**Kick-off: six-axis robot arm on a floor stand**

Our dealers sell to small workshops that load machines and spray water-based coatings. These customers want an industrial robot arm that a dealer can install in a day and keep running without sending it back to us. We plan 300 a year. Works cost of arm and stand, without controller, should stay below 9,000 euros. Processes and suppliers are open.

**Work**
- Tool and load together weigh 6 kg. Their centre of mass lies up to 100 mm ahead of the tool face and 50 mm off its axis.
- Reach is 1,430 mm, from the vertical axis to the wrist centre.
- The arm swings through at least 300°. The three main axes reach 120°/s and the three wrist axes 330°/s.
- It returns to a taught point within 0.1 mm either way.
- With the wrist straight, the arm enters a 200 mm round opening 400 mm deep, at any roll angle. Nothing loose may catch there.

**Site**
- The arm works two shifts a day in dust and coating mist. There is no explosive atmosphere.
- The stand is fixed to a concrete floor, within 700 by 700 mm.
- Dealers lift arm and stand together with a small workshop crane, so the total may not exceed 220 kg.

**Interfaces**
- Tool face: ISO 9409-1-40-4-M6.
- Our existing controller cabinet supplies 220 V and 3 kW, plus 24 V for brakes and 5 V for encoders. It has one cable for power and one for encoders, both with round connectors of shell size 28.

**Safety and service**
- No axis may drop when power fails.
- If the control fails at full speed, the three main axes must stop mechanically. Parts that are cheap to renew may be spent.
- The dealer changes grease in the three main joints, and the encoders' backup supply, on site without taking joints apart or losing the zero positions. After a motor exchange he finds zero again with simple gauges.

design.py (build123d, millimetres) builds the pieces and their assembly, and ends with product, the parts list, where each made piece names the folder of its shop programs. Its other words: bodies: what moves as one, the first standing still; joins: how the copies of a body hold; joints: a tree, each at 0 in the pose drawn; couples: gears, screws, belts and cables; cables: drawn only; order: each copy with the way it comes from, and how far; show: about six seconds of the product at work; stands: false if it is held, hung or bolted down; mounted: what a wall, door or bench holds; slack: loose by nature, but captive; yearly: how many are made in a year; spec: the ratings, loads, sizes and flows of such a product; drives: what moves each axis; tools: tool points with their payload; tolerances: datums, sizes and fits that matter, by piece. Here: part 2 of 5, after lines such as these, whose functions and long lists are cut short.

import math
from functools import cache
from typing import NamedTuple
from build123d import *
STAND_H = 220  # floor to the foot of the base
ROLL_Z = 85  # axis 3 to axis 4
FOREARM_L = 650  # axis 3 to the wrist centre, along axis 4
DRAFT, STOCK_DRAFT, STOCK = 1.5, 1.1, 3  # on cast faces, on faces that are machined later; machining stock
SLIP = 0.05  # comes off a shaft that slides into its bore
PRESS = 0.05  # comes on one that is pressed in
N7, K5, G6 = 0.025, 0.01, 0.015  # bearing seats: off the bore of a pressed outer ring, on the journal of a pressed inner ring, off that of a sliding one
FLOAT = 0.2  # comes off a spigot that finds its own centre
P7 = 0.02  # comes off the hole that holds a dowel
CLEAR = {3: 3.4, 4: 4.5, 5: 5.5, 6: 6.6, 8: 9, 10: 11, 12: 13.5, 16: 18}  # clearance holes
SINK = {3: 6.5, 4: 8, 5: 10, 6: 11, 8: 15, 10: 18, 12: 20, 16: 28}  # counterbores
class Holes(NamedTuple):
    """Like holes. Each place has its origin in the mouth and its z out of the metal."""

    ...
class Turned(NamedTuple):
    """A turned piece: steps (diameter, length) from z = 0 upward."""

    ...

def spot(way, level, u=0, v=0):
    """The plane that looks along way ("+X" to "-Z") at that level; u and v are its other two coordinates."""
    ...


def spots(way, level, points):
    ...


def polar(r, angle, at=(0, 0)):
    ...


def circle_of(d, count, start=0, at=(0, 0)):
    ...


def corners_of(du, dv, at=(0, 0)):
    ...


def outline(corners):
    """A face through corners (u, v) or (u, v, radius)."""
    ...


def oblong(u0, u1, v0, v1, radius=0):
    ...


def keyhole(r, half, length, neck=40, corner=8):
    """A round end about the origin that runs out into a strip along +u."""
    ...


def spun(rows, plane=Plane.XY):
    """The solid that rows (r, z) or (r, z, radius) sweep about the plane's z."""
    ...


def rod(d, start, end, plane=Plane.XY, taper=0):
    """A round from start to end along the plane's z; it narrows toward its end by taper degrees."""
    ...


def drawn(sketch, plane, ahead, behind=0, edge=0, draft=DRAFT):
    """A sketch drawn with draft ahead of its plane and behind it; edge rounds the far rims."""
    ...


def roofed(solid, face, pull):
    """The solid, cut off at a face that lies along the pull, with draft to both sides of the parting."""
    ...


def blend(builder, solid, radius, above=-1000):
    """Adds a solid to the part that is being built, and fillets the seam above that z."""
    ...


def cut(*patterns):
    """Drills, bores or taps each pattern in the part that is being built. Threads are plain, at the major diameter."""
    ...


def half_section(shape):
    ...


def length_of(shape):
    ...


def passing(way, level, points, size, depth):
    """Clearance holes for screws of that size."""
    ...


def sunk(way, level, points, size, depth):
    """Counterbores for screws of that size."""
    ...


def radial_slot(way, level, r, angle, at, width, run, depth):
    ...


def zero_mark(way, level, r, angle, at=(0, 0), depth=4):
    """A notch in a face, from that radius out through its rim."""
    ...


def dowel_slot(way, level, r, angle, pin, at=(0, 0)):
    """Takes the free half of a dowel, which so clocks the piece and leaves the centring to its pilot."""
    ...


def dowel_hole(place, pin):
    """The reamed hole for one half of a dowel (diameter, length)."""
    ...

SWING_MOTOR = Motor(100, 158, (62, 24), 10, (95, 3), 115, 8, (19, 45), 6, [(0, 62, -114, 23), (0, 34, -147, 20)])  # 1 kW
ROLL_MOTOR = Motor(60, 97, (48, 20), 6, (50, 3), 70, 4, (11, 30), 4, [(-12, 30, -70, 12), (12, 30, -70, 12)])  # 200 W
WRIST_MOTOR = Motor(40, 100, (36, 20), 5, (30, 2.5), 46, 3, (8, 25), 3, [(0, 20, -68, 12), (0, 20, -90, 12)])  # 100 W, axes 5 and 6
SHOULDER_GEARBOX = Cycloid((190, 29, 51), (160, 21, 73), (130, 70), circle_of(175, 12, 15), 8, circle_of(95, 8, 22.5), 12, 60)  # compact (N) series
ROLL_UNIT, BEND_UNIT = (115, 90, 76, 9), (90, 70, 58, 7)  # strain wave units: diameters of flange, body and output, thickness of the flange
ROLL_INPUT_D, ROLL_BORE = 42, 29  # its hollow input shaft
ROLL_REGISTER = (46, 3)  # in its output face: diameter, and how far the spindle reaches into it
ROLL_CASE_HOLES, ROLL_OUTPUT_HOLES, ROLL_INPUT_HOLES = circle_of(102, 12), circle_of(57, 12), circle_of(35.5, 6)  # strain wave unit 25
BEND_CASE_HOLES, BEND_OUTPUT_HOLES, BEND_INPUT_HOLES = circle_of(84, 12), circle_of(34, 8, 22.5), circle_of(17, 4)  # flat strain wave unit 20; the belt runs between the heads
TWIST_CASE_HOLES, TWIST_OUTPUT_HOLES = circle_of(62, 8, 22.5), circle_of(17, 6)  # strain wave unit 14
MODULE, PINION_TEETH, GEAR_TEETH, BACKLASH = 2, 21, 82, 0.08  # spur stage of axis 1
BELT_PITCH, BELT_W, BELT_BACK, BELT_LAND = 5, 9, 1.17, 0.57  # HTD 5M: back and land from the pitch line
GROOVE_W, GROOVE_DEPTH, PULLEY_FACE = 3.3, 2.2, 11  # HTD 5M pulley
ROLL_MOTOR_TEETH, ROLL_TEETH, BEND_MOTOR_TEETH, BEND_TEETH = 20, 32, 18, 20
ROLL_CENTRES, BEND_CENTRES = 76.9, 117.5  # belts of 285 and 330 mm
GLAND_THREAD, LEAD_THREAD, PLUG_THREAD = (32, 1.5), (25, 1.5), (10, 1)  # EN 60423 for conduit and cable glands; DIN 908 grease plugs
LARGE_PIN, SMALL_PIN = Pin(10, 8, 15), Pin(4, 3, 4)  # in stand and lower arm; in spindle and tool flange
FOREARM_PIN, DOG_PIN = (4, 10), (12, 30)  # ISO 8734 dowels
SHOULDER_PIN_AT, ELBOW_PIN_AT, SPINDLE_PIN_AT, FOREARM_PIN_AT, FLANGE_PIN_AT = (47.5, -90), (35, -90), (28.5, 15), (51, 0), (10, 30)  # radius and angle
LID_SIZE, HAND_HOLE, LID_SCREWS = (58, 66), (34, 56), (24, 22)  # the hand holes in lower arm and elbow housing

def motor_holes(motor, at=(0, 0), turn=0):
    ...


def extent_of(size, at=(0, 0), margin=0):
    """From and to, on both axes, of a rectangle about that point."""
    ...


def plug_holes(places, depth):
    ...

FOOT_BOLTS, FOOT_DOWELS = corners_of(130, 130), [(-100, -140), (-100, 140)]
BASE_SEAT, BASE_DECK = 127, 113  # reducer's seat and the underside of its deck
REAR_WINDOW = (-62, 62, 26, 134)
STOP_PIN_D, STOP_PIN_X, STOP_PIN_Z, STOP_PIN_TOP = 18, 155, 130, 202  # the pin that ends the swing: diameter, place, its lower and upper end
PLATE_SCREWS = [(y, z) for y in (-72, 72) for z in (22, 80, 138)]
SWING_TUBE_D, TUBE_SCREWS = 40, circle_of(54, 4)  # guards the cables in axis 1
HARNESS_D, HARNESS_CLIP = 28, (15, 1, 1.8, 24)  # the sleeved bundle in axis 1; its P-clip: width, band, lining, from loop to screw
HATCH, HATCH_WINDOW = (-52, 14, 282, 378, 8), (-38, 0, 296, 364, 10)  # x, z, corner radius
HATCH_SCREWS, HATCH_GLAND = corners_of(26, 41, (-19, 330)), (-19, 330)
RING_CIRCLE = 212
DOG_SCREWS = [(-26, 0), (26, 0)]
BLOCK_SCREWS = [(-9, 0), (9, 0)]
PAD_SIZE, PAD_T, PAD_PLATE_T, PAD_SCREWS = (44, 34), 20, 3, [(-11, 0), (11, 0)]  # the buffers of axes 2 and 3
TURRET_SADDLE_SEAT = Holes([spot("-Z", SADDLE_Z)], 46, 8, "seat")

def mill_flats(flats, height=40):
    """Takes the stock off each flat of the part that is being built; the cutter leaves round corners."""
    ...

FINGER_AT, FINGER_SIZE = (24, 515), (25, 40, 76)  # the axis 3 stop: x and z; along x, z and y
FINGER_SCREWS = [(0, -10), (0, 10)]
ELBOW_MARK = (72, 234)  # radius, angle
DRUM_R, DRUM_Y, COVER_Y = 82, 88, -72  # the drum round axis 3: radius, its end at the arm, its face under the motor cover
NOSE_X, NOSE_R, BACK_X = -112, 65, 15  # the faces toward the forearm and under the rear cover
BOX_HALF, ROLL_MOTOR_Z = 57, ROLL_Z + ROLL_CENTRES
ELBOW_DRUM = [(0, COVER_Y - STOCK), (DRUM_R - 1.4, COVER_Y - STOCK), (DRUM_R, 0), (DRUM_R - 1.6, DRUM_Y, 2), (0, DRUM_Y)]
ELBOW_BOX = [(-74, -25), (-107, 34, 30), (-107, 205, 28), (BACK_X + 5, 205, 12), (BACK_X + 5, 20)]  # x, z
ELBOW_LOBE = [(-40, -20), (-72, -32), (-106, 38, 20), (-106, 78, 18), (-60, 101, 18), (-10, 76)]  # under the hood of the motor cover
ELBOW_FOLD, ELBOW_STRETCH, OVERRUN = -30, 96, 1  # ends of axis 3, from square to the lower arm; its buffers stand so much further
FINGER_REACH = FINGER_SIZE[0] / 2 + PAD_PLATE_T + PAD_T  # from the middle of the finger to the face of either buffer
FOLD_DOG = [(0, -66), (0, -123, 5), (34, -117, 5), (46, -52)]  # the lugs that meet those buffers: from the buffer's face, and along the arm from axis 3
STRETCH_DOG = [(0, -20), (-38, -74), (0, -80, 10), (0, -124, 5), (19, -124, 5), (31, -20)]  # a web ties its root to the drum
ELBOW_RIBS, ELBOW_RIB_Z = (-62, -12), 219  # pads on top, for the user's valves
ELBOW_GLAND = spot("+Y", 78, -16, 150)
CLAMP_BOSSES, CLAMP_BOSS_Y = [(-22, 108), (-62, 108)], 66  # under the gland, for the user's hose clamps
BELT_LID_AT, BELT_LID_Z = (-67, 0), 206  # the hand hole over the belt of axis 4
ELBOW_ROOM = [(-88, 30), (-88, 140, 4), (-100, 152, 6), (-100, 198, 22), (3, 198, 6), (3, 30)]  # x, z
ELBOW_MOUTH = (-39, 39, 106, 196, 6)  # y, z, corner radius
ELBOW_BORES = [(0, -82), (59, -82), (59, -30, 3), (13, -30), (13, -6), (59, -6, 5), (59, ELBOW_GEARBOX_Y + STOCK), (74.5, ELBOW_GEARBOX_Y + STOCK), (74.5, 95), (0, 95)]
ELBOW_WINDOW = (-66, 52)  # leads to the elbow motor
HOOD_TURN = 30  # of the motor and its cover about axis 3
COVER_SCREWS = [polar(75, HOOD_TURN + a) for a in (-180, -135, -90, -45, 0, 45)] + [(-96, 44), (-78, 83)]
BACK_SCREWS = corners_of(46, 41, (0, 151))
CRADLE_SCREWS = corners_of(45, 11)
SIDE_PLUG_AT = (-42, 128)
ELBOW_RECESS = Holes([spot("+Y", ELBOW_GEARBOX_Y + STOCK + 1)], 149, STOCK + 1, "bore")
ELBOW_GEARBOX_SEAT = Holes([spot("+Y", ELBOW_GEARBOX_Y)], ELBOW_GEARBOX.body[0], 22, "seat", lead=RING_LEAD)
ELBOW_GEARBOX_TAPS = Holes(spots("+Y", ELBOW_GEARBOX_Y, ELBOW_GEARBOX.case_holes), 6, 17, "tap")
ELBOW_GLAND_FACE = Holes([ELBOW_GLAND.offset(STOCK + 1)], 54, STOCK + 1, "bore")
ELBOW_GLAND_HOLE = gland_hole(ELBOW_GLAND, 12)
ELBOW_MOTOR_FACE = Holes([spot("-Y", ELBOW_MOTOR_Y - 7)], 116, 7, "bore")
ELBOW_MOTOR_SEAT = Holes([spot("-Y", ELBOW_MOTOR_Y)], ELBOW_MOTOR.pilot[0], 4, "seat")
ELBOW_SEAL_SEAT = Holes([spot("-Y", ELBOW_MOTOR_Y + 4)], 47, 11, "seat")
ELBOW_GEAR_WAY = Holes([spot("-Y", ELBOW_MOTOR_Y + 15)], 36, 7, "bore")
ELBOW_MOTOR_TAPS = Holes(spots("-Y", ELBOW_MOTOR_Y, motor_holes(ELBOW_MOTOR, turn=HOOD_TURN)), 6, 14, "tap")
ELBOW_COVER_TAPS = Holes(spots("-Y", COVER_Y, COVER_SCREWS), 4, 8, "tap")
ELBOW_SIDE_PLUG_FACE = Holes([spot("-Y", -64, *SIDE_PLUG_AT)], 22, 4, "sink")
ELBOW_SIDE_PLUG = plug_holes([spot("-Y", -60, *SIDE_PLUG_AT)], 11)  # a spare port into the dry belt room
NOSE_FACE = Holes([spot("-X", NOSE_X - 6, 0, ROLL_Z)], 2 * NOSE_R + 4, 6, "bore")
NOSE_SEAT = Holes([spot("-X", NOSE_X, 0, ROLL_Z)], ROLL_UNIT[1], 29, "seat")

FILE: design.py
NOSE_GEARBOX_TAPS = Holes(spots("-X", NOSE_X, [(y, z + ROLL_Z) for y, z in ROLL_CASE_HOLES]), 4, 12, "tap")
BACK_COVER_TAPS = Holes(spots("+X", BACK_X, BACK_SCREWS), 4, 8, "tap")
BACK_CRADLE_TAPS = Holes(spots("+X", BACK_X, [(y, ROLL_MOTOR_Z + z) for y, z in CRADLE_SCREWS]), 4, 8, "tap")
DRUM_PLUG_FACE = Holes([spot("+X", DRUM_R + 1, 14, 0)], 18, 3, "sink")
DRUM_PLUG = plug_holes([spot("+X", DRUM_R - 2, 14, 0)], 22)
ELBOW_RIB_TAPS = Holes(spots("+Z", ELBOW_RIB_Z, [(x, y) for x in ELBOW_RIBS for y in (-41, 41)]), 6, 10, "tap")
BELT_LID_TAPS = Holes(spots("+Z", BELT_LID_Z, corners_of(*LID_SCREWS, BELT_LID_AT)), 4, 14.5, "tap through")
CLAMP_BOSS_TAPS = Holes(spots("+Y", CLAMP_BOSS_Y, CLAMP_BOSSES), 6, 9, "tap")
HOUSING_MARK = zero_mark("+Y", DRUM_Y, *ELBOW_MARK)
ELBOW_FLATS = {
    "back": ("+X", BACK_X, (-68, 68, 98, 214)),
    "ribs": ("+Z", ELBOW_RIB_Z, (-78, 4, -54, 54)),
    "lid": ("+Z", BELT_LID_Z, extent_of((LID_SIZE[0] + 20, LID_SIZE[1] + 2), BELT_LID_AT)),
}


def elbow_dog(corners, angle, side):
    """The outline of a lug that lies flat on the finger's buffer on that side when axis 3 stands OVERRUN past that angle."""
    turn = angle + side * OVERRUN
    return outline([(*polar(v, turn + 90, polar(FINGER_AT[0] + side * (FINGER_REACH + u), turn)), *radius) for u, v, *radius in corners])


@cache
def elbow_blank():
    """The housing as cast, without its cores. The mould parts on y = 0."""
    with BuildPart() as housing:
        add(drawn(outline(ELBOW_BOX), Plane.XZ, BOX_HALF, BOX_HALF, edge=7, draft=STOCK_DRAFT))
        blend(housing, spun([(0, 50), (27, 50), (25, 81, 2), (0, 81)], ELBOW_GLAND.offset(-78)), 4)
        blend(housing, spun([(0, 50), (11, 50), (9.5, 63), (0, 63)], spot("-Y", 0, *SIDE_PLUG_AT)), 3)
        for place in spots("+Y", 0, CLAMP_BOSSES):
            blend(housing, spun([(0, 52), (9, 52), (8, CLAMP_BOSS_Y, 1.5), (0, CLAMP_BOSS_Y)], place), 2)
        blend(housing, roofed(rod(2 * NOSE_R, 80, 125, spot("-X", 0, 0, ROLL_Z)), spot("-X", NOSE_X - 4.5), (0, 1, 0)), 4)
        blend(housing, spun(ELBOW_DRUM, spot("+Y", 0)), 5)
        for x in ELBOW_RIBS:
            add(drawn(oblong(x - 11, x + 11, 195, ELBOW_RIB_Z + STOCK, 5), Plane.XZ, 48, 48, edge=3))
        add(drawn(outline(ELBOW_LOBE), Plane.XZ, STOCK - COVER_Y))
        for lug in (elbow_dog(FOLD_DOG, ELBOW_FOLD, -1), elbow_dog(STRETCH_DOG, ELBOW_STRETCH, 1)):
            add(drawn(lug, Plane.XZ, 8, DRUM_Y - 2, edge=2))
        add(drawn(oblong(*extent_of(LID_SIZE, BELT_LID_AT, 2)[:2], 190, BELT_LID_Z + STOCK, 3), Plane.XZ, LID_SIZE[1] / 2, LID_SIZE[1] / 2))
    return housing.part


@cache
def elbow_rooms():
    """What the cores keep free: the room of the axis 4 drive with its openings, and the bores on axis 3."""
    with BuildPart() as room:
        extrude(Plane.XZ * outline(ELBOW_ROOM), BOX_HALF - 7, both=True)
        add(spun([(0, -60), (68, -60), (68, 18), (81, 30), (81, 60), (0, 60)], spot("+Y", 0)), mode=Mode.SUBTRACT)
        extrude(spot("+X", -10) * oblong(*ELBOW_MOUTH), 32)
        add(rod(NOSE_SEAT.d - 2 * STOCK, 80, 119, spot("-X", 0, 0, ROLL_Z)))
        extrude(Plane.XY.offset(190) * oblong(*extent_of(HAND_HOLE, BELT_LID_AT), 5), 34)
        add(rod(24, 30, 77, spot("-Y", 0, *ELBOW_WINDOW)))
        add(spun([(0, -36), (23, -36), (20, -11, 4), (12, -11), (12, 5), (0, 5)], ELBOW_GLAND))
    return room.part, spun(ELBOW_BORES, spot("+Y", 0))


def make_elbow_housing():
    with BuildPart() as housing:
        add(elbow_blank())
        add(elbow_rooms(), mode=Mode.SUBTRACT)
        split(bisect_by=spot("+Y", COVER_Y))
        mill_flats(ELBOW_FLATS)
        cut(ELBOW_RECESS, ELBOW_GEARBOX_SEAT, ELBOW_GEARBOX_TAPS, ELBOW_GLAND_FACE, ELBOW_GLAND_HOLE, CLAMP_BOSS_TAPS, HOUSING_MARK)
        cut(ELBOW_MOTOR_FACE, ELBOW_MOTOR_SEAT, ELBOW_SEAL_SEAT, ELBOW_GEAR_WAY, ELBOW_MOTOR_TAPS, ELBOW_COVER_TAPS, ELBOW_SIDE_PLUG_FACE, ELBOW_SIDE_PLUG)
        cut(NOSE_FACE, NOSE_SEAT, NOSE_GEARBOX_TAPS)
        cut(BACK_COVER_TAPS, BACK_CRADLE_TAPS, DRUM_PLUG_FACE, DRUM_PLUG, ELBOW_RIB_TAPS, BELT_LID_TAPS)
    return housing.part


# ---------------------------------------------------------------- cast covers (the rim lies on z = 0, the crown above it)
COVER_WALL, COVER_STOCK = 4.5, 2
MOTOR_COVER_H, MOTOR_COVER_FLANGE, MOTOR_COVER_R = 130, 8, 74
MOTOR_COVER_PLAN = [(*polar(MOTOR_COVER_R, HOOD_TURN + 157.5 + 45 * k), 16) for k in range(6)] + [(-58, 86, 12), (-96, 62, 12)]  # its hood covers the plugs
MOTOR_COVER_BEVEL = (58, 42, 150)  # the crown's edge from the axis, the slope from there down over the hood, and the way that it falls
MOTOR_COVER_HOLES = passing("-Z", 0, COVER_SCREWS, 4, MOTOR_COVER_FLANGE)
BACK_COVER, BACK_COVER_H = (-56, 56, 101, 203, 11), 42  # y, z, corner radius
BELT_TIERS, BELT_COVER_H, BELT_COVER_STEP = ((53, 45, 190), (39, 31, 182)), 23, 11  # keyhole outlines of rim and crown
BELT_COVER_RAMP = 143  # where the crown slopes down toward the tube
BELT_COVER_SCREWS = [(-49.5, 0), (0, -49.5), (0, 49.5), (78, -38), (78, 38), (176, -38), (176, 38)]
CABLE_COVER, CABLE_COVER_H = (53, 52, 224), 20
CABLE_COVER_SCREWS = [(-46.5, 0), (70, -42), (70, 42), (190, -42), (190, 42)]
COVER_GRIP = 6.5  # metal under the heads of the covers' screws


def cover_holes(points, height, size=4):
    return sunk("+Z", height + 1, points, size, height + 1 - COVER_GRIP), passing("+Z", COVER_GRIP, points, size, COVER_GRIP)


BACK_COVER_HOLES = cover_holes(BACK_SCREWS, BACK_COVER_H)
BELT_COVER_HOLES = cover_holes(BELT_COVER_SCREWS, BELT_COVER_STEP, 3)
CABLE_COVER_HOLES = cover_holes([(x, -z) for x, z in CABLE_COVER_SCREWS], CABLE_COVER_H)
RIM = Plane.XY.offset(-COVER_STOCK)


def motor_cover_shell(inset):
    """The faceted body of the elbow motor's cover, or the room inside it."""
    top, (edge, slope, way) = MOTOR_COVER_H - inset, MOTOR_COVER_BEVEL
    with BuildSketch() as facets:
        add(outline(MOTOR_COVER_PLAN))
        if inset:
            offset(amount=-inset)
    with BuildPart() as shell:
        add(drawn(facets.sketch, RIM, top + COVER_STOCK))
        normal = Vector(*polar(math.sin(math.radians(slope)), way), math.cos(math.radians(slope)))
        split(bisect_by=Plane(Vector(*polar(edge, way), MOTOR_COVER_H) - normal * inset, z_dir=normal), keep=Keep.BOTTOM)
        fillet([e for face in shell.faces() if face.normal_at().Z > 0.5 for e in face.edges()], 7 - inset)
    return shell.part


def motor_cover_cast():
    """Each cover is cast as a blank round a core, which keeps its room free."""
    with BuildSketch() as flange:
        Circle(DRUM_R - 1.5)
        add(offset(outline(ELBOW_LOBE), -2, mode=Mode.PRIVATE))
    with BuildPart() as cover:
        add(motor_cover_shell(0))
        add(drawn(flange.sketch, RIM, MOTOR_COVER_FLANGE + COVER_STOCK))
    return cover.part, motor_cover_shell(COVER_WALL)


def back_cover_cast():
    y0, y1, z0, z1, radius = BACK_COVER
    posts = corners_of(y1 - 6, (z1 - z0) / 2 - 4, (0, (z0 + z1) / 2))  # thicken the corners for the screws
    with BuildPart() as room:
        add(drawn(oblong(y0 + COVER_WALL, y1 - COVER_WALL, z0 + COVER_WALL, z1 - COVER_WALL, radius - 3), RIM, BACK_COVER_H - COVER_WALL + COVER_STOCK, edge=3))
        add([drawn(oblong(y - 11, y + 11, z - 12, z + 12, 7), RIM.offset(-1), BACK_COVER_H, draft=-DRAFT) for y, z in posts], mode=Mode.SUBTRACT)
    return drawn(oblong(y0, y1, z0, z1, radius), RIM, BACK_COVER_H + COVER_STOCK, edge=6), room.part


def belt_cover_cast():
    rise, run = BELT_COVER_H - BELT_COVER_STEP, BELT_TIERS[1][2] - BELT_COVER_RAMP - 4
    rim = drawn(keyhole(*BELT_TIERS[0], corner=12), RIM, BELT_COVER_STEP + COVER_STOCK, edge=4, draft=3)
    with BuildPart() as cover:
        add(drawn(keyhole(*BELT_TIERS[1], corner=10), Plane.XY.offset(BELT_COVER_STEP - 2), rise + 2, edge=4, draft=14))
        blend(cover, rim, 3)
        split(bisect_by=Plane((BELT_COVER_RAMP, 0, BELT_COVER_H), z_dir=(rise, 0, run)), keep=Keep.BOTTOM)
        add(rim)
    with BuildPart() as room:
        add(drawn(keyhole(46, 31, 168), RIM, 6 + COVER_STOCK, edge=2, draft=3))
        add(drawn(keyhole(32, 25, 142, corner=12), Plane.XY.offset(5), BELT_COVER_H - 9, edge=2, draft=8))
    return cover.part, room.part


def cable_cover_cast():
    r, half, length = CABLE_COVER
    with BuildPart() as cover:
        add(drawn(keyhole(r, half, length, corner=16), RIM, CABLE_COVER_H + COVER_STOCK, draft=3))
        chamfer(cover.faces().sort_by(Axis.Z)[-1].edges(), 9)
    with BuildPart() as room:
        add(drawn(keyhole(r - 6, half - 6, length - 6, corner=12), RIM, CABLE_COVER_H - COVER_WALL + COVER_STOCK, edge=9, draft=6))
        add([rod(15, -COVER_STOCK - 1, CABLE_COVER_H, place, taper=-DRAFT) for place in spots("+Z", 0, CABLE_COVER_SCREWS)], mode=Mode.SUBTRACT)
    return cover.part, room.part


def machined_cover(blank, room, *holes):
    with BuildPart() as cover:
        add(blank)
        add(room, mode=Mode.SUBTRACT)
        split(bisect_by=Plane.XY)
        cut(*holes)
    return cover.part


def make_elbow_motor_cover():
    return machined_cover(*motor_cover_cast(), MOTOR_COVER_HOLES)


def make_elbow_rear_cover():
    return machined_cover(*back_cover_cast(), *BACK_COVER_HOLES)


def make_belt_cover():
    return machined_cover(*belt_cover_cast(), *BELT_COVER_HOLES)


def make_cable_cover():
    return machined_cover(*cable_cover_cast(), *CABLE_COVER_HOLES)


# ---------------------------------------------------------------- forearm: tube and fork (origin at the wrist centre, elbow toward +x)
TUBE_D, TUBE_BORE, FLANGE_D, FLANGE_T = 73, 61, 120, 12
FOREARM_END = FOREARM_L - 167  # face of the flange
FORK_R, FORK_Y, FORK_GAP, FORK_ROOT = 54, 50, 37, 84  # round end, faces under the covers, half the gap, where the gap ends
FORK_SIDE = [(0, -46), (188, -46, 40), (228, -38), (228, 38), (188, 46, 40), (0, 46)]  # x, z
FORK_PLAN = [(-60, -54), (192, -54, 10), (222, -34, 10), (222, 38), (226, 42), (226, 54), (-60, 54)]  # x, y
FORK_LIP = (53, 52, 225)  # the cable side carries the wider cover
FORK_ROOM = [(91, -30, 5), (200, -30, 12), (214, -18, 6), (214, 43, 5), (91, 43, 5)]  # x, y
FORK_WINDOW, MOTOR_WINDOW = (93, 208, -33, 33, 10), (93, 146, -22, 22, 4)  # x, z, corner radius
BEND_GEARBOX_Y, BEND_MOTOR_Y = -44, -41  # seats
SLIDE_SCREWS = corners_of(13, 27)
FLANGE_SCREWS, TRUNNION_SCREWS = circle_of(102, 8, 22.5), circle_of(64, 4, 45)
FORK_BOSSES, FORK_BOSS_Z = [(146, 26), (180, 26)], 54  # on top, for the user's hose clamps
COUPLER, COUPLER_X, COUPLER_Z = (12, 72), 100, 25.5  # the couplers of motor 6 under the cable cover: diameter and length, front end, either side
CLIP_X, CLIP_ARM, CLIP_T = 152, 14, 1.2  # their P-clips: place, from loop to screw, band
FORK_GEARBOX_RECESS = Holes([spot("-Y", -FORK_Y)], BEND_UNIT[0] + 1, FORK_Y + BEND_GEARBOX_Y, "bore")
FORK_GEARBOX_SEAT = Holes([spot("-Y", BEND_GEARBOX_Y)], BEND_UNIT[1], 7.5, "seat")
FORK_GEARBOX_TAPS = Holes(spots("-Y", BEND_GEARBOX_Y, BEND_CASE_HOLES), 3, 7.5, "tap through")
FORK_SLIDE_POCKET = (89, 149, -34, 34, 6)  # x, z, corner radius
FORK_SLIDE_TAPS = Holes(spots("-Y", BEND_MOTOR_Y, [(BEND_CENTRES + x, z) for x, z in SLIDE_SCREWS]), 4, 11.5, "tap through")
FORK_BELT_COVER_TAPS = Holes(spots("-Y", -FORK_Y, BELT_COVER_SCREWS), 3, 7.5, "tap")
FORK_TRUNNION_RECESS = Holes([spot("+Y", FORK_Y)], 78, 5, "bore")
FORK_TRUNNION_SEAT = Holes([spot("+Y", FORK_Y - 5)], 54, 8.5, "seat")
FORK_TRUNNION_TAPS = Holes(spots("+Y", FORK_Y - 5, TRUNNION_SCREWS), 4, 8.5, "tap through")
FORK_CABLE_COVER_TAPS = Holes(spots("+Y", FORK_Y, CABLE_COVER_SCREWS), 4, 7.5, "tap")
FORK_CLIP_TAPS = Holes(spots("+Y", FORK_Y, [(CLIP_X, side * (COUPLER_Z + CLIP_ARM)) for side in (-1, 1)]), 4, 6.5, "tap")
FORK_BOSS_TAPS = Holes(spots("+Z", FORK_BOSS_Z, FORK_BOSSES), 5, 9, "tap")
BEND_MARK = (52, 120)  # radius, angle
FORK_MARK = zero_mark("+Y", FORK_Y, *BEND_MARK, depth=FORK_Y - FORK_GAP)
FOREARM_SEAT = Holes([spot("+X", FOREARM_END)], 72, 4, "seat")
FOREARM_PIN_SLOT = dowel_slot("+X", FOREARM_END, *FOREARM_PIN_AT, FOREARM_PIN)
FOREARM_HOLES = passing("+X", FOREARM_END, FLANGE_SCREWS, 6, FLANGE_T)
FOREARM_HUB_D = 84  # the faced ring under the screws' heads runs out in the hub's cone


@cache
def forearm_blank():
    """The forearm as cast, without its core. The mould parts on z = 0."""
    back, r = FOREARM_END - FLANGE_T, TUBE_D / 2
    with BuildSketch(Plane.XZ) as side:
        Circle(FORK_R)
        add(outline(FORK_SIDE))
        fillet([v for v in side.vertices() if 0 < v.X < FORK_R and abs(v.Y) > 1], 40)
    with BuildPart() as forearm:
        extrude(side.sketch, 60, both=True)
        extrude(Plane.XZ.offset(-41) * keyhole(*FORK_LIP, corner=16), -19)
        add(drawn(outline(FORK_PLAN), Plane.XY, 60, 60, draft=STOCK_DRAFT), mode=Mode.INTERSECT)
        add(drawn(oblong(-80, FORK_ROOT, -FORK_GAP, FORK_GAP, 8), Plane.XY, 60, 60, draft=-STOCK_DRAFT), mode=Mode.SUBTRACT)
        add(spun([(0, 205), (r + 3, 205), (r + 3, 228, 3), (r, 234, 10), (r, back - 16, 14), (FOREARM_HUB_D / 2 + 1, back - 1), (0, back - 1)], spot("+X", 0)))
        for place in spots("+Z", 0, FORK_BOSSES):
            add(spun([(0, 42), (8, 42), (6.5, FORK_BOSS_Z, 1.5), (0, FORK_BOSS_Z)], place))
        flange = rod(FLANGE_D, back - 8, FOREARM_END + 8, spot("+X", 0))
        add(roofed(roofed(flange, spot("+X", FOREARM_END + 4), (0, 0, 1)), spot("-X", back - 3), (0, 0, 1)))
    return forearm.part


@cache
def forearm_room():
    """What the core keeps free: the tube, and the motor's room with a window to each side."""
    with BuildPart() as room:
        extrude(Plane.XY * outline(FORK_ROOM), 37, both=True)
        add(rod(TUBE_BORE, 190, FOREARM_END + 6, spot("+X", 0)))
        extrude(Plane.XZ.offset(-35) * oblong(*FORK_WINDOW), -21)
        extrude(Plane.XZ.offset(20) * oblong(*MOTOR_WINDOW), 36)
    return room.part


def make_forearm():
    with BuildPart() as forearm:
        add(forearm_blank())
        add(forearm_room(), mode=Mode.SUBTRACT)
        split(bisect_by=spot("-X", FOREARM_END))
        for way, side in (("-Y", -1), ("+Y", 1)):
            mill_flats({"cover face": (way, side * FORK_Y, (-60, 232, -58, 58))})
        with BuildSketch(spot("-X", FOREARM_END - FLANGE_T)):
            Circle(FLANGE_D)
            Circle(FOREARM_HUB_D / 2, mode=Mode.SUBTRACT)
        extrude(amount=5, mode=Mode.SUBTRACT)
        extrude(Plane.XZ.offset(-BEND_MOTOR_Y) * oblong(*FORK_SLIDE_POCKET), 12, mode=Mode.SUBTRACT)
        cut(FORK_GEARBOX_RECESS, FORK_GEARBOX_SEAT, FORK_GEARBOX_TAPS, FORK_SLIDE_TAPS, FORK_BELT_COVER_TAPS)
        cut(FORK_TRUNNION_RECESS, FORK_TRUNNION_SEAT, FORK_TRUNNION_TAPS, FORK_CABLE_COVER_TAPS, FOREARM_SEAT, FOREARM_HOLES)
        cut(FORK_CLIP_TAPS, FORK_BOSS_TAPS, FORK_MARK, FOREARM_PIN_SLOT)
    return forearm.part


# ---------------------------------------------------------------- wrist body (origin at the wrist centre, tool toward -x)
WRIST_R, WRIST_Y, WRIST_NOSE_X, WRIST_NOSE_R = 53.5, 35, -68, 35.5
WRIST_BLOCK = [(WRIST_NOSE_X - 4, -39, 10), (77, -41, 26), (77, 41, 26), (WRIST_NOSE_X - 4, 39, 10)]  # x, z: its tail covers the axis 6 motor
WRIST_ROOM = [(-46, -31, 8), (70, -34, 20), (70, 34, 20), (-46, 31, 8)]  # x, z
WRIST_ROOM_Y, BEND_OUTPUT_Y = (-22, 26), -31
WRIST_LEAD_WAY = (12, 44, -11, 11, 4)  # x, z, corner radius: over the leads of motor 6
LEDGE, LEDGE_Y, LEDGE_GAP = [(-11, 6, 2), (11, 6, 2), (16, 36), (-16, 36)], 21.5, 16  # either side of the motor's lead outlet: x and z, underside, gap
BRACKET_SCREWS = [(-2.5, -11), (-2.5, 11)]  # in those ledges
WRIST_LEDGE_SLOT = radial_slot("+Y", WRIST_ROOM_Y[1], -12, 0, (0, 0), LEDGE_GAP, 24, 5)
WRIST_DRIVER_WAYS = sunk("+Y", WRIST_ROOM_Y[1], [(x, z) for x, z in BEND_OUTPUT_HOLES if abs(z) > abs(x)], 3, 5)
WRIST_BRACKET_TAPS = Holes(spots("+Y", WRIST_ROOM_Y[1], BRACKET_SCREWS), 3, WRIST_ROOM_Y[1] - LEDGE_Y, "tap through")
WRIST_OUTPUT_SEAT = Holes([spot("-Y", -WRIST_Y)], BEND_UNIT[2], WRIST_Y + BEND_OUTPUT_Y, "seat")
WRIST_OUTPUT_SINKS = sunk("+Y", WRIST_ROOM_Y[0] + 1, BEND_OUTPUT_HOLES, 3, 4)
WRIST_OUTPUT_HOLES = passing("-Y", BEND_OUTPUT_Y, BEND_OUTPUT_HOLES, 3, 7)
WRIST_BEARING_SEAT = Holes([spot("+Y", WRIST_Y)], 52 - N7, 7, "seat")
WRIST_BEARING_RELIEF = Holes([spot("+Y", WRIST_Y - 7)], 48, 2, "bore")
WRIST_NOSE_SEAT = Holes([spot("-X", WRIST_NOSE_X)], 55, 26, "seat")
WRIST_NOSE_TAPS = Holes(spots("-X", WRIST_NOSE_X, TWIST_CASE_HOLES), 3, 8, "tap")
TWIST_CASE_MARK, TWIST_MARK = 35, 26  # radii of the notches that clock reducer 6 on the wrist, and the tool flange on that reducer
WRIST_MARKS = zero_mark("+Y", WRIST_Y, *BEND_MARK), zero_mark("-X", WRIST_NOSE_X, TWIST_CASE_MARK, 90, depth=8)  # of axes 5 and 6


@cache
def wrist_blank():
    """The wrist body as cast, without its core. The mould parts on y = 0."""
    side = WRIST_Y + STOCK
    with BuildPart() as wrist:
        add(drawn(outline(WRIST_BLOCK), Plane.XZ, 33, 33, edge=7, draft=STOCK_DRAFT))
        blend(wrist, spun([(0, -side), (WRIST_R - 0.8, -side), (WRIST_R, 0), (WRIST_R - 0.8, side), (0, side)], spot("+Y", 0)), 4)
        blend(wrist, roofed(rod(2 * WRIST_NOSE_R, 30, 80, spot("-X", 0)), spot("-X", WRIST_NOSE_X - 4.5), (0, 1, 0)), 3)
    return wrist.part


@cache
def wrist_room():
    """What the core keeps free: the axis 6 motor's room, open at the nose and on the cable side."""
    with BuildPart() as room:
        extrude(Plane.XZ.offset(-WRIST_ROOM_Y[1]) * outline(WRIST_ROOM), WRIST_ROOM_Y[1] - WRIST_ROOM_Y[0])
        fillet(room.faces().filter_by(Axis.Y).edges(), 3)
        add(rod(50, 40, 75, spot("-X", 0)))
        add([rod(44, 10, 40, spot("+Y", 0)), rod(49, 10, WRIST_ROOM_Y[1] + 0.5, spot("+Y", 0))])
        extrude(Plane.XZ * oblong(*WRIST_LEAD_WAY), -WRIST_ROOM_Y[1] - 3)
        for side in (-1, 1):
            extrude(Plane.XZ.offset(-LEDGE_Y) * outline([(x, side * z, *radius) for x, z, *radius in LEDGE]), 6.5, dir=(0, 1, 0), mode=Mode.SUBTRACT)
    return room.part


def make_wrist_body():
    with BuildPart() as wrist:
        add(wrist_blank())
        add(wrist_room(), mode=Mode.SUBTRACT)
        split(bisect_by=spot("+X", WRIST_NOSE_X))
        split(bisect_by=spot("+Y", -WRIST_Y))
        split(bisect_by=spot("-Y", WRIST_Y))
        cut(WRIST_OUTPUT_SEAT, WRIST_OUTPUT_SINKS, WRIST_OUTPUT_HOLES, WRIST_BEARING_SEAT, WRIST_BEARING_RELIEF, WRIST_NOSE_SEAT, WRIST_NOSE_TAPS, *WRIST_MARKS)
        cut(WRIST_LEDGE_SLOT, WRIST_DRIVER_WAYS, WRIST_BRACKET_TAPS)
    return wrist.part


# ---------------------------------------------------------------- turned pieces
KEY_DEPTHS = {3: 1.4, 4: 1.8, 6: 2.8}  # DIN 6885 keyway in the hub, by the key's width
ORING_CORD, ORING_GROOVE = 2.5, (3.3, 2)  # width and depth
GEAR_Z, PINION_Z, SWING_TUBE_Z = 218, 216, BASE_DECK - 6  # their undersides above the foot
SWING_TUBE, SWING_TUBE_GROOVE = Turned([(66, 6), (SWING_TUBE_D - SLIP, 148)], [(34, 154)], "+Z"), 11
SADDLE = Turned([(TURRET_SADDLE_SEAT.d + PRESS, TURRET_SADDLE_SEAT.depth), (36, 14)], [(41, 5), (HARNESS_D, 17)])
SADDLE_GROOVE, SADDLE_OPENING = (32, 13.5, 5.5), (6, 12)  # for its tie: diameter, from z, width; its neck is open up to that x, above that z
STOP_PIN = Turned([(STOP_PIN_D - SLIP, STOP_PIN_TOP - STOP_PIN_Z)], [])
CENTRE_GEAR = Turned([(MODULE * (GEAR_TEETH + 2), 18), (65, 4), (60 + K5, 10)], [(106, 3), (44, 29)])
PINION = Turned([(MODULE * (PINION_TEETH + 2), 22), (36, 36)], [(26, 16.5), (19, 41.5)])
SHOULDER_RING = Turned([(224, 6), (200, 40)], [(SHOULDER_GEARBOX.flange[0] + 2 * ORING_GROOVE[0], ORING_GROOVE[1]), (SHOULDER_GEARBOX.flange[0], 30), (160, 12), (150, 2)])
COLLAR_GAP = 0.5  # the collar bears on the reducer's flange, and stays so far off the nose
COLLAR = Turned([(130, 13.5), (124, 29)], [(ROLL_UNIT[0], ROLL_UNIT[3] - COLLAR_GAP), (92, 21.5), (90, 10), (76, 2.5)])
ROLL_TUBE = (26, 1, 108)  # diameter, wall, length
SPINDLE = Turned([(ROLL_REGISTER[0] - G6, ROLL_REGISTER[1]), (70, 24), (FLANGE_D, 10), (FOREARM_SEAT.d - SLIP, 3)], [(37, 5.5), (ROLL_TUBE[0] + 0.1, 34.5)], "-Z", 1)
TRUNNION = Turned([(40 - G6, 7.5), (44, 2.5), (54 - FLOAT, 7), (76, 7)], [(32, 22), (38, 2)])  # its bearing centres it before it is screwed tight
ADAPTER = Turned([(55 - SLIP, 24), (70, 6)], [(30, 5), (35, 7), (48, 18)])
ADAPTER_RING, ADAPTER_GROOVE = (52, 1.5), (2, 1.2)  # the O-ring under reducer 6: bore and cord; its groove: width and depth
TOOL_FLANGE = Turned([(54, 10), (50, 6)], [(32, 2), (8, 5), (25, 9)])  # ISO 9409-1-40-4-M6
GEAR_SCREWS = circle_of(90, 6)
SWING_TUBE_HOLES = passing("-Z", 0, TUBE_SCREWS, 5, 6)
GEAR_HOLES = sunk("+Z", 18, GEAR_SCREWS, 6, 6.5), passing("+Z", 11.5, GEAR_SCREWS, 6, 8.5)
SHOULDER_RING_HOLES = passing("-Z", 0, circle_of(RING_CIRCLE, 8, 22.5), 5, 6)
ROLL_MARK = (59.5, -90)  # radius, angle
COLLAR_GRIP, SPINDLE_GRIP, TRUNNION_GRIP = 34.5, 28, 19.8  # levels of their screws' heads
COLLAR_HOLES = sunk("+Z", length_of(COLLAR), ROLL_CASE_HOLES, 4, length_of(COLLAR) - COLLAR_GRIP), passing("+Z", COLLAR_GRIP, ROLL_CASE_HOLES, 4, 26)
COLLAR_MARK = zero_mark("+Z", length_of(COLLAR), *ROLL_MARK)
SPINDLE_FACE = length_of(SPINDLE) - SPINDLE.outside[-1][1]
SPINDLE_HOLES = sunk("+Z", length_of(SPINDLE), ROLL_OUTPUT_HOLES, 4, length_of(SPINDLE) - SPINDLE_GRIP), passing("+Z", SPINDLE_GRIP, ROLL_OUTPUT_HOLES, 4, SPINDLE_GRIP - ROLL_REGISTER[1])
SPINDLE_TAPS = Holes(spots("+Z", SPINDLE_FACE, FLANGE_SCREWS), 6, 10, "tap through")

SPINDLE_PIN_HOLE, SPINDLE_MARK = dowel_hole(spot("+Z", SPINDLE_FACE, *polar(*FOREARM_PIN_AT)), FOREARM_PIN), zero_mark("+Z", SPINDLE_FACE, *ROLL_MARK, depth=10.5)
SPINDLE_PIN_SEAT = Holes([spot("-Z", ROLL_REGISTER[1], *polar(*SPINDLE_PIN_AT))], SMALL_PIN.shank - P7, SMALL_PIN.half + 1, "ream")
TRUNNION_HOLES = sunk("+Z", length_of(TRUNNION), TRUNNION_SCREWS, 4, length_of(TRUNNION) - TRUNNION_GRIP), passing("+Z", TRUNNION_GRIP, TRUNNION_SCREWS, 4, 3)
ADAPTER_HOLES = Holes(spots("-Z", 0, motor_holes(WRIST_MOTOR)), 3, 6, "tap"), passing("+Z", 30, TWIST_CASE_HOLES, 3, 6)
ADAPTER_MARK = zero_mark("+Z", length_of(ADAPTER), TWIST_CASE_MARK, 0, depth=6.5)
TOOL_FLANGE_HOLES = passing("+Z", 7, TWIST_OUTPUT_HOLES, 3, 5), Holes(spots("+Z", 16, circle_of(40, 4, 45)), 6, 9, "tap"), Holes([spot("+Z", 16, 20, 0)], 6, 8, "ream")
TOOL_FLANGE_PIN_SEAT = Holes([spot("-Z", TOOL_FLANGE.inside[0][1], *polar(*FLANGE_PIN_AT))], SMALL_PIN.shank - P7, SMALL_PIN.half + 1, "ream")
TOOL_FLANGE_MARK = zero_mark("-Z", 0, TWIST_MARK, 0)


def turned(shape, *holes):
    with BuildPart() as piece:
        revolve(half_section(shape), axis=Axis.Z)
        cut(*holes)
    return piece.part


def keyway(motor):
    """The way for the key of that motor's shaft, toward +x."""
    return oblong(0, motor.shaft[0] / 2 + KEY_DEPTHS[motor.key], -motor.key / 2, motor.key / 2)


def ring_groove(d, z):
    """The groove for an O-ring on a spigot of that diameter."""
    width, depth = ORING_GROOVE
    return spun([(d / 2 - depth, z), (d / 2 + 1, z), (d / 2 + 1, z + width), (d / 2 - depth, z + width)])


def tooth_gaps(teeth):
    """The gaps between involute teeth of 20 degrees; a tooth stands on +x."""
    pitch = MODULE * teeth / 2
    base, root, tip = pitch * math.cos(math.radians(20)), pitch - 1.25 * MODULE, pitch + 1.2 * MODULE

    def involute(r):
        angle = math.acos(min(base / r, 1))
        return math.tan(angle) - angle

    def flank(r, side):
        return polar(r, side * math.degrees((math.pi * MODULE / 2 + BACKLASH) / (2 * pitch) + involute(r) - involute(pitch)))

    radii = [max(base, root) + (tip - max(base, root)) * k / 5 for k in range(6)]
    with BuildSketch() as gap:
        with BuildLine():
            for side in (1, -1):
                Spline([flank(r, side) for r in radii])
                if base > root:
                    Line(flank(root, side), flank(base, side))
            ThreePointArc(flank(root, -1), (root, 0), flank(root, 1))
            Line(flank(tip, -1), flank(tip, 1))
        make_face()
    return [gap.sketch.rotate(Axis.Z, (k + 0.5) * 360 / teeth) for k in range(teeth)]


def make_swing_guard_tube():
    with BuildPart() as tube:
        add(turned(SWING_TUBE, SWING_TUBE_HOLES))
        add(ring_groove(SWING_TUBE_D, SWING_TUBE_GROOVE), mode=Mode.SUBTRACT)
    return tube.part


def make_harness_saddle():
    """Stands in the turret over the mouth of the guard tube, and carries the harness round with it."""
    (d, z, width), (edge, floor) = SADDLE_GROOVE, SADDLE_OPENING
    with BuildPart() as saddle:
        add(turned(SADDLE))
        add(spun([(d / 2, z), (d, z), (d, z + width), (d / 2, z + width)]), mode=Mode.SUBTRACT)
        extrude(Plane.XY.offset(floor) * oblong(-d, edge, -d, d), length_of(SADDLE), mode=Mode.SUBTRACT)
    return saddle.part


def make_stop_pin():
    """Of soft steel, so that it bends and takes up a blow. It is set in retaining compound, and warmed to be drawn."""
    return turned(STOP_PIN)


def make_centre_gear():
    with BuildPart() as gear:
        add(turned(CENTRE_GEAR, *GEAR_HOLES))
        extrude(Sketch(tooth_gaps(GEAR_TEETH)), CENTRE_GEAR.outside[0][1], dir=(0, 0, 1), mode=Mode.SUBTRACT)
    return gear.part


def make_pinion():
    with BuildPart() as pinion:
        add(turned(PINION))
        extrude(Sketch(tooth_gaps(PINION_TEETH)), PINION.outside[0][1], dir=(0, 0, 1), mode=Mode.SUBTRACT)
        extrude(keyway(SWING_MOTOR), length_of(PINION), mode=Mode.SUBTRACT)
    return pinion.part


def make_shoulder_ring():
    return turned(SHOULDER_RING, SHOULDER_RING_HOLES)


def make_collar():
    return turned(COLLAR, *COLLAR_HOLES, COLLAR_MARK)


def make_spindle():
    return turned(SPINDLE, *SPINDLE_HOLES, SPINDLE_TAPS, SPINDLE_PIN_HOLE, SPINDLE_PIN_SEAT, SPINDLE_MARK)


def make_roll_guard_tube():
    d, wall, length = ROLL_TUBE
    with BuildPart() as tube:
        with BuildSketch():
            Circle(d / 2)
            Circle(d / 2 - wall, mode=Mode.SUBTRACT)
        extrude(amount=length)
    return tube.part


def make_trunnion():
    return turned(TRUNNION, *TRUNNION_HOLES)


def make_motor_adapter():
    width, depth = ADAPTER_GROOVE
    with BuildPart() as adapter:
        add(turned(ADAPTER, *ADAPTER_HOLES, ADAPTER_MARK))
        with BuildSketch(Plane.XY.offset(length_of(ADAPTER))):
            Circle(ADAPTER_RING[0] / 2 + width)
            Circle(ADAPTER_RING[0] / 2, mode=Mode.SUBTRACT)
        extrude(amount=-depth, mode=Mode.SUBTRACT)
    return adapter.part


def make_tool_flange():
    return turned(TOOL_FLANGE, *TOOL_FLANGE_HOLES, TOOL_FLANGE_PIN_SEAT, TOOL_FLANGE_MARK)


# ---------------------------------------------------------------- pulleys (the teeth are the last step of each)
def pitch_radius(teeth):
    return teeth * BELT_PITCH / (2 * math.pi)


def toothed(teeth):
    return round(2 * (pitch_radius(teeth) - BELT_LAND), 1), PULLEY_FACE


ROLL_PULLEY = Turned([(57, 3.5), toothed(ROLL_TEETH)], [(ROLL_INPUT_D, 4), (ROLL_BORE, 10.5)])
ROLL_MOTOR_PULLEY = Turned([(26, 9), (36, 2), toothed(ROLL_MOTOR_TEETH)], [(11, 22)])
BEND_PULLEY = Turned([(36, 2), toothed(BEND_TEETH)], [(8, 13)])
BEND_MOTOR_PULLEY = Turned([(20, 7), (33, 2), toothed(BEND_MOTOR_TEETH)], [(8, 15), (16, 5)])  # the recess lets a gauge at the keyway
ROLL_PULLEY_HOLES = passing("+Z", 14.5, ROLL_INPUT_HOLES, 3, 10.5)
BEND_PULLEY_HOLES = sunk("-Z", 0, BEND_INPUT_HOLES, 3, 5), passing("-Z", 5, BEND_INPUT_HOLES, 3, 8)
ROLL_SET_SCREW = Holes([spot("+Y", 13, 0, 4.5)], 4, 9, "tap through")
BEND_SET_SCREW = Holes([spot("+Y", 10, 0, 3.5)], 3, 7, "tap through")


def groove_radius(shape):
    """From a pulley's axis to the centre of the round floor of its grooves."""
    return shape.outside[-1][0] / 2 - GROOVE_DEPTH + GROOVE_W / 2


def pulley(shape, teeth, holes, motor=None):
    """A pulley with one flange; a groove and the keyway lie on +x."""
    with BuildPart() as wheel:
        add(turned(shape, *holes))
        with BuildSketch(Plane.XY.offset(length_of(shape))):
            with PolarLocations(groove_radius(shape) + 1, teeth):
                SlotCenterToCenter(2, GROOVE_W)
        extrude(amount=-PULLEY_FACE, mode=Mode.SUBTRACT)
        if motor:
            extrude(keyway(motor), length_of(shape), mode=Mode.SUBTRACT)
    return wheel.part


def make_roll_pulley():
    return pulley(ROLL_PULLEY, ROLL_TEETH, [ROLL_PULLEY_HOLES])


def make_roll_motor_pulley():
    return pulley(ROLL_MOTOR_PULLEY, ROLL_MOTOR_TEETH, [ROLL_SET_SCREW], ROLL_MOTOR)


def make_bend_pulley():
    return pulley(BEND_PULLEY, BEND_TEETH, BEND_PULLEY_HOLES)


def make_bend_motor_pulley():
    return pulley(BEND_MOTOR_PULLEY, BEND_MOTOR_TEETH, [BEND_SET_SCREW], WRIST_MOTOR)


# ---------------------------------------------------------------- stops (each seats on z = 0)
DOG, DOG_FOOT, DOG_ROOT = (20, 25, 50), (76, 20), 3  # width, height and length; width and thickness of its foot; the radius between them
DOG_CAP = (5, 3)  # the cap's wall where it strikes, and elsewhere
BLOCK = (34, 45, 30)  # along y and z, thickness
FINGER_FOOT, FINGER_ROOT = (40, 10), 2  # width and thickness of the finger's foot; the radius between them
FINGER_PAD_Z = FINGER_FOOT[1] + FINGER_ROOT + PAD_SIZE[0] / 2  # from the arm to the middle of the finger's buffers
DOG_GRIP, BLOCK_GRIP, FINGER_GRIP = 9, 18, 51  # steel under the screws' heads
DOG_HOLES = sunk("+Z", DOG_FOOT[1], DOG_SCREWS, 10, DOG_FOOT[1] - DOG_GRIP), passing("-Z", 0, DOG_SCREWS, 10, DOG_GRIP), dowel_hole(spot("-Z", 0), DOG_PIN)
BLOCK_HOLES = sunk("+Z", BLOCK[2], BLOCK_SCREWS, 6, BLOCK[2] - BLOCK_GRIP), passing("+Z", BLOCK_GRIP, BLOCK_SCREWS, 6, BLOCK_GRIP), Holes(spots("+Z", BLOCK[2], [(v, u) for u, v in PAD_SCREWS]), 5, 10, "tap")
FINGER_HOLES = sunk("+Z", FINGER_SIZE[2], FINGER_SCREWS, 8, FINGER_SIZE[2] - FINGER_GRIP), passing("-Z", 0, FINGER_SCREWS, 8, FINGER_GRIP)
FINGER_SIDES = [("-X", -FINGER_SIZE[0] / 2), ("+X", FINGER_SIZE[0] / 2)]
FINGER_PAD_TAPS = [Holes(spots(*side, [(0, FINGER_PAD_Z + u) for u, _ in PAD_SCREWS]), 5, 9, "tap") for side in FINGER_SIDES]


def bar(u0, u1, v0, v1, length, *holes):
    """A length of bright flat bar with its holes."""
    with BuildPart() as piece:
        extrude(oblong(u0, u1, v0, v1), length)
        cut(*holes)
    return piece.part


def make_stop_dog():
    with BuildPart() as dog:
        extrude(oblong(*extent_of((DOG_FOOT[0], DOG[1]))), DOG_FOOT[1])
        extrude(oblong(*extent_of(DOG[:2])), DOG[2])
        fillet([e for e in dog.edges().filter_by(Axis.Y).group_by(Axis.Z)[1] if abs(e.center().X) < DOG[0]], DOG_ROOT)
        cut(*DOG_HOLES)
    return dog.part


def make_stop_block():
    return bar(*extent_of(BLOCK[:2]), BLOCK[2], *BLOCK_HOLES)


def make_stop_finger():
    x, y, length = FINGER_SIZE
    with BuildPart() as finger:
        extrude(oblong(*extent_of((FINGER_FOOT[0], y))), FINGER_FOOT[1])
        extrude(oblong(*extent_of((x, y))), length)
        fillet(finger.edges().filter_by(Axis.Y).group_by(Axis.Z)[1].sort_by(Axis.X)[1:-1], FINGER_ROOT)
        cut(*FINGER_HOLES, *FINGER_PAD_TAPS)
    return finger.part


def make_dog_cap():
    """Rubber of 90 Shore A over the nose of the dog; it cushions a touch at jogging speed."""
    (width, height, length), (cheek, wall) = DOG, DOG_CAP
    depth = length - DOG_FOOT[1] - DOG_ROOT
    with BuildPart() as cap:
        add(drawn(oblong(*extent_of((width + 2 * cheek, height + 2 * wall)), 4), Plane.XY, depth + wall, edge=2, draft=1))
        Box(width, height, depth, align=(Align.CENTER, Align.CENTER, Align.MIN), mode=Mode.SUBTRACT)
    return cap.part


# ---------------------------------------------------------------- flat pieces
class Flat(NamedTuple):
    """A piece cut from sheet, lying on z = 0."""

    thickness: float
    extent: tuple  # x, y, corner radius
    holes: list = []  # diameter, and the centres
    slots: list = []  # windows and slots: x, y, corner radius
    drilled: tuple = ()  # what is tapped or reamed afterwards


def slots_at(points, du, dv, radius):
    return [(u - du - radius, u + du + radius, v - dv - radius, v + dv + radius, radius) for u, v in points]


GASKET_T, SHEET_T, STAND_T = 1.5, 3, 16
GASKET_FITTED = 1.25  # squeezed by a sixth
STAND_TOP, STAND_TUBE, STAND_FOOT = (520, 480), (50, 5, 6), (110, 12, 75)  # tube: side, wall, corner; foot: length, thickness, anchor hole
CONNECTORS, CONNECTOR_SQUARE, CONNECTOR_HOLE = [(-30, 56), (30, 56)], 39.7, 45  # MIL-DTL-5015 shell size 28
CONNECTOR_SCREWS = [p for at in CONNECTORS for p in corners_of(CONNECTOR_SQUARE / 2, CONNECTOR_SQUARE / 2, at)]
PLATE_EARTH = (0, 32)  # masked from the paint
BATTERY, BATTERY_Z, BATTERY_EARS = (56, 18, 33), 92, [(-33, 0), (33, 0)]  # two AA cells, one behind the other
BULKHEAD, BULKHEAD_THREAD = (-50, 94), (14, 1)  # where the old grease of reducer 1 leaves
BOARD_Z, BOARD, BOARD_SCREWS, STANDOFF_L = 119, (110, 26, 1.6), corners_of(50, 8), 10
BOARD_PLUGS = [11 * (k - 3.5) for k in range(8)]  # two for the old and the new battery, then one for each encoder
STANDOFFS = [(y, BOARD_Z + z) for y, z in BOARD_SCREWS]
PLATE_EXTENT, HATCH_EXTENT = (-81, 81, 13, 147, 6), (HATCH[0] + 1, HATCH[1] - 1, HATCH[2] + 1, HATCH[3] - 1, 6)
PLATE_TAPS = Holes(spots("+Z", SHEET_T, CONNECTOR_SCREWS + [(y, BATTERY_Z) for y, _ in BATTERY_EARS]), 3, SHEET_T, "tap through")
CONNECTOR_PLATE = Flat(SHEET_T, PLATE_EXTENT, [(CONNECTOR_HOLE, CONNECTORS), (BULKHEAD_THREAD[0] + 0.5, [BULKHEAD]), (CLEAR[5], PLATE_SCREWS), (CLEAR[3], STANDOFFS), (CLEAR[4], [PLATE_EARTH])], drilled=(PLATE_TAPS,))
PLATE_GASKET = Flat(GASKET_T, PLATE_EXTENT, [(CLEAR[5], PLATE_SCREWS)], [(*REAR_WINDOW, 10)])
HATCH_COVER = Flat(2, HATCH_EXTENT, [(LEAD_THREAD[0] + 0.5, [HATCH_GLAND]), (CLEAR[4], HATCH_SCREWS)])
HATCH_GASKET = Flat(GASKET_T, HATCH_EXTENT, [(CLEAR[4], HATCH_SCREWS)], [HATCH_WINDOW])
HAND_HOLE_LID = Flat(2, (*extent_of(LID_SIZE), 6), [(CLEAR[4], corners_of(*LID_SCREWS))])
LID_GASKET = Flat(GASKET_T, HAND_HOLE_LID.extent, HAND_HOLE_LID.holes, [(*extent_of(HAND_HOLE), 5)])
BACK_GASKET = Flat(GASKET_T, BACK_COVER, [(CLEAR[4], BACK_SCREWS)], [(-51.5, 51.5, 117, 187, 2), (-39, 39, 105.5, 198.5, 2)])
BUFFER_PLATE = Flat(PAD_PLATE_T, (*extent_of(PAD_SIZE), 4), [(CLEAR[5], PAD_SCREWS)])
BUFFER = Flat(PAD_T, BUFFER_PLATE.extent, [(SINK[5], PAD_SCREWS)])  # polyurethane of 95 Shore A, bonded to its plate; it gives 15 before the screws' heads are met
SLIDE_TAPS = Holes(spots("+Z", SHEET_T, motor_holes(WRIST_MOTOR)), 3, SHEET_T, "tap through")
SLIDE_PLATE = Flat(SHEET_T, (-24, 24, -33, 33, 4), [(WRIST_MOTOR.pilot[0] + 0.3, [(0, 0)])], slots_at(SLIDE_SCREWS, 2, 0, CLEAR[4] / 2), (SLIDE_TAPS,))
STAND_HOLES = Holes(spots("+Z", STAND_T, FOOT_BOLTS), 16, STAND_T, "tap through"), Holes(spots("+Z", STAND_T, FOOT_DOWELS), LARGE_PIN.shank - P7, STAND_T, "ream")
STAND_PLATE = Flat(STAND_T, (-STAND_TOP[0] / 2, STAND_TOP[0] / 2, -STAND_TOP[1] / 2, STAND_TOP[1] / 2, 6), drilled=STAND_HOLES)
ANCHOR_Y = STAND_FOOT[2] - STAND_TUBE[0] / 2  # from the middle of the leg
STAND_TAB = Flat(STAND_FOOT[1], (-STAND_TUBE[0] / 2 - 5, STAND_TUBE[0] / 2 + 5, -STAND_TUBE[0] / 2 - 5, STAND_FOOT[0] - STAND_TUBE[0] / 2, 3), [(14, [(0, ANCHOR_Y)]), (12, [(0, 0)])])
LEG_L, LONG_RAIL_L, SHORT_RAIL_L = STAND_H - STAND_T - STAND_FOOT[1], STAND_TOP[0] - 2 * STAND_TUBE[0], STAND_TOP[1] - 2 * STAND_TUBE[0]
RAIL_VENT = Holes([spot("-Y", -STAND_TUBE[0] / 2, 0, 40)], 5, STAND_TUBE[1])  # lets the air out while it is welded
# The cradle of motor 4 is a hat: web on z = 0, legs up along the motor, feet turned outward.
CRADLE_HALF, CRADLE_SPAN, CRADLE_BEND = 36, 50, 3  # to the outside of a leg, to the end of a foot; inside radius
ROLL_MOTOR_X = -49  # the motor's face
CRADLE_H = BACK_X - ROLL_MOTOR_X + SHEET_T  # to the underside of the feet
CRADLE_WEB_HALF, CRADLE_FOOT_HALF, CRADLE_TAPER = 31, 20, (16, CRADLE_H - 13)  # the legs narrow between these heights
CRADLE_TRAVEL = 3  # either way, to tighten the belt
CRADLE_HOLES = passing("-Z", 0, motor_holes(ROLL_MOTOR), 4, SHEET_T)
CRADLE_SLOTS = slots_at(CRADLE_SCREWS, 0, CRADLE_TRAVEL, CLEAR[4] / 2)
CRADLE_PILOT = ROLL_MOTOR.pilot[0] + 0.3
# The lead bracket lies on the ledges of the wrist
BRACKET_T, BRACKET_BEND, BRACKET_FOOT = 1.5, 1.2, (-6, 0.7, -14.5, 14.5)  # thickness, inside radius; x and y of its foot
BRACKET_X, BRACKET_H, BRACKET_TIE = 3.5, 17.5, 13.5  # the finger's face, its height, and that of the tie
BRACKET_HOLES = passing("-Z", 0, BRACKET_SCREWS, 3, BRACKET_T)
FLYING_LEAD_D = 5  # the two leads of motor 6 lie side by side on the finger


def window(u0, u1, v0, v1, radius):
    """An opening with round corners; a slot where they meet."""
    if min(u1 - u0, v1 - v0) > 2 * radius + 0.01:
        return oblong(u0, u1, v0, v1, radius)
    with BuildSketch() as slot:
        with Locations(((u0 + u1) / 2, (v0 + v1) / 2)):
            SlotOverall(max(u1 - u0, v1 - v0), 2 * radius, rotation=0 if u1 - u0 > v1 - v0 else 90)
    return slot.sketch


def flat(shape):
    with BuildPart() as piece:
        with BuildSketch():
            add(oblong(*shape.extent))
            for d, points in shape.holes:
                with Locations(*points):
                    Circle(d / 2, mode=Mode.SUBTRACT)
            for slot in shape.slots:
                add(window(*slot), mode=Mode.SUBTRACT)
        extrude(amount=shape.thickness)
        cut(*shape.drilled)
    return piece.part


def make_connector_plate():
    return flat(CONNECTOR_PLATE)


def make_plate_gasket():
    return flat(PLATE_GASKET)


def make_hatch_cover():
    return flat(HATCH_COVER)


def make_hatch_gasket():
    return flat(HATCH_GASKET)


def make_hand_hole_lid():
    return flat(HAND_HOLE_LID)


def make_lid_gasket():
    return flat(LID_GASKET)


def gasket_of(cover):
    """Rubber sheet, cut to the rim of that cover."""
    with BuildPart() as gasket:
        extrude(cover.faces().filter_by(Plane.XY).sort_by(Axis.Z)[0], GASKET_T, dir=(0, 0, 1))
    return gasket.part


def make_motor_cover_gasket():
    return gasket_of(make_elbow_motor_cover())


def make_rear_cover_gasket():
    return flat(BACK_GASKET)
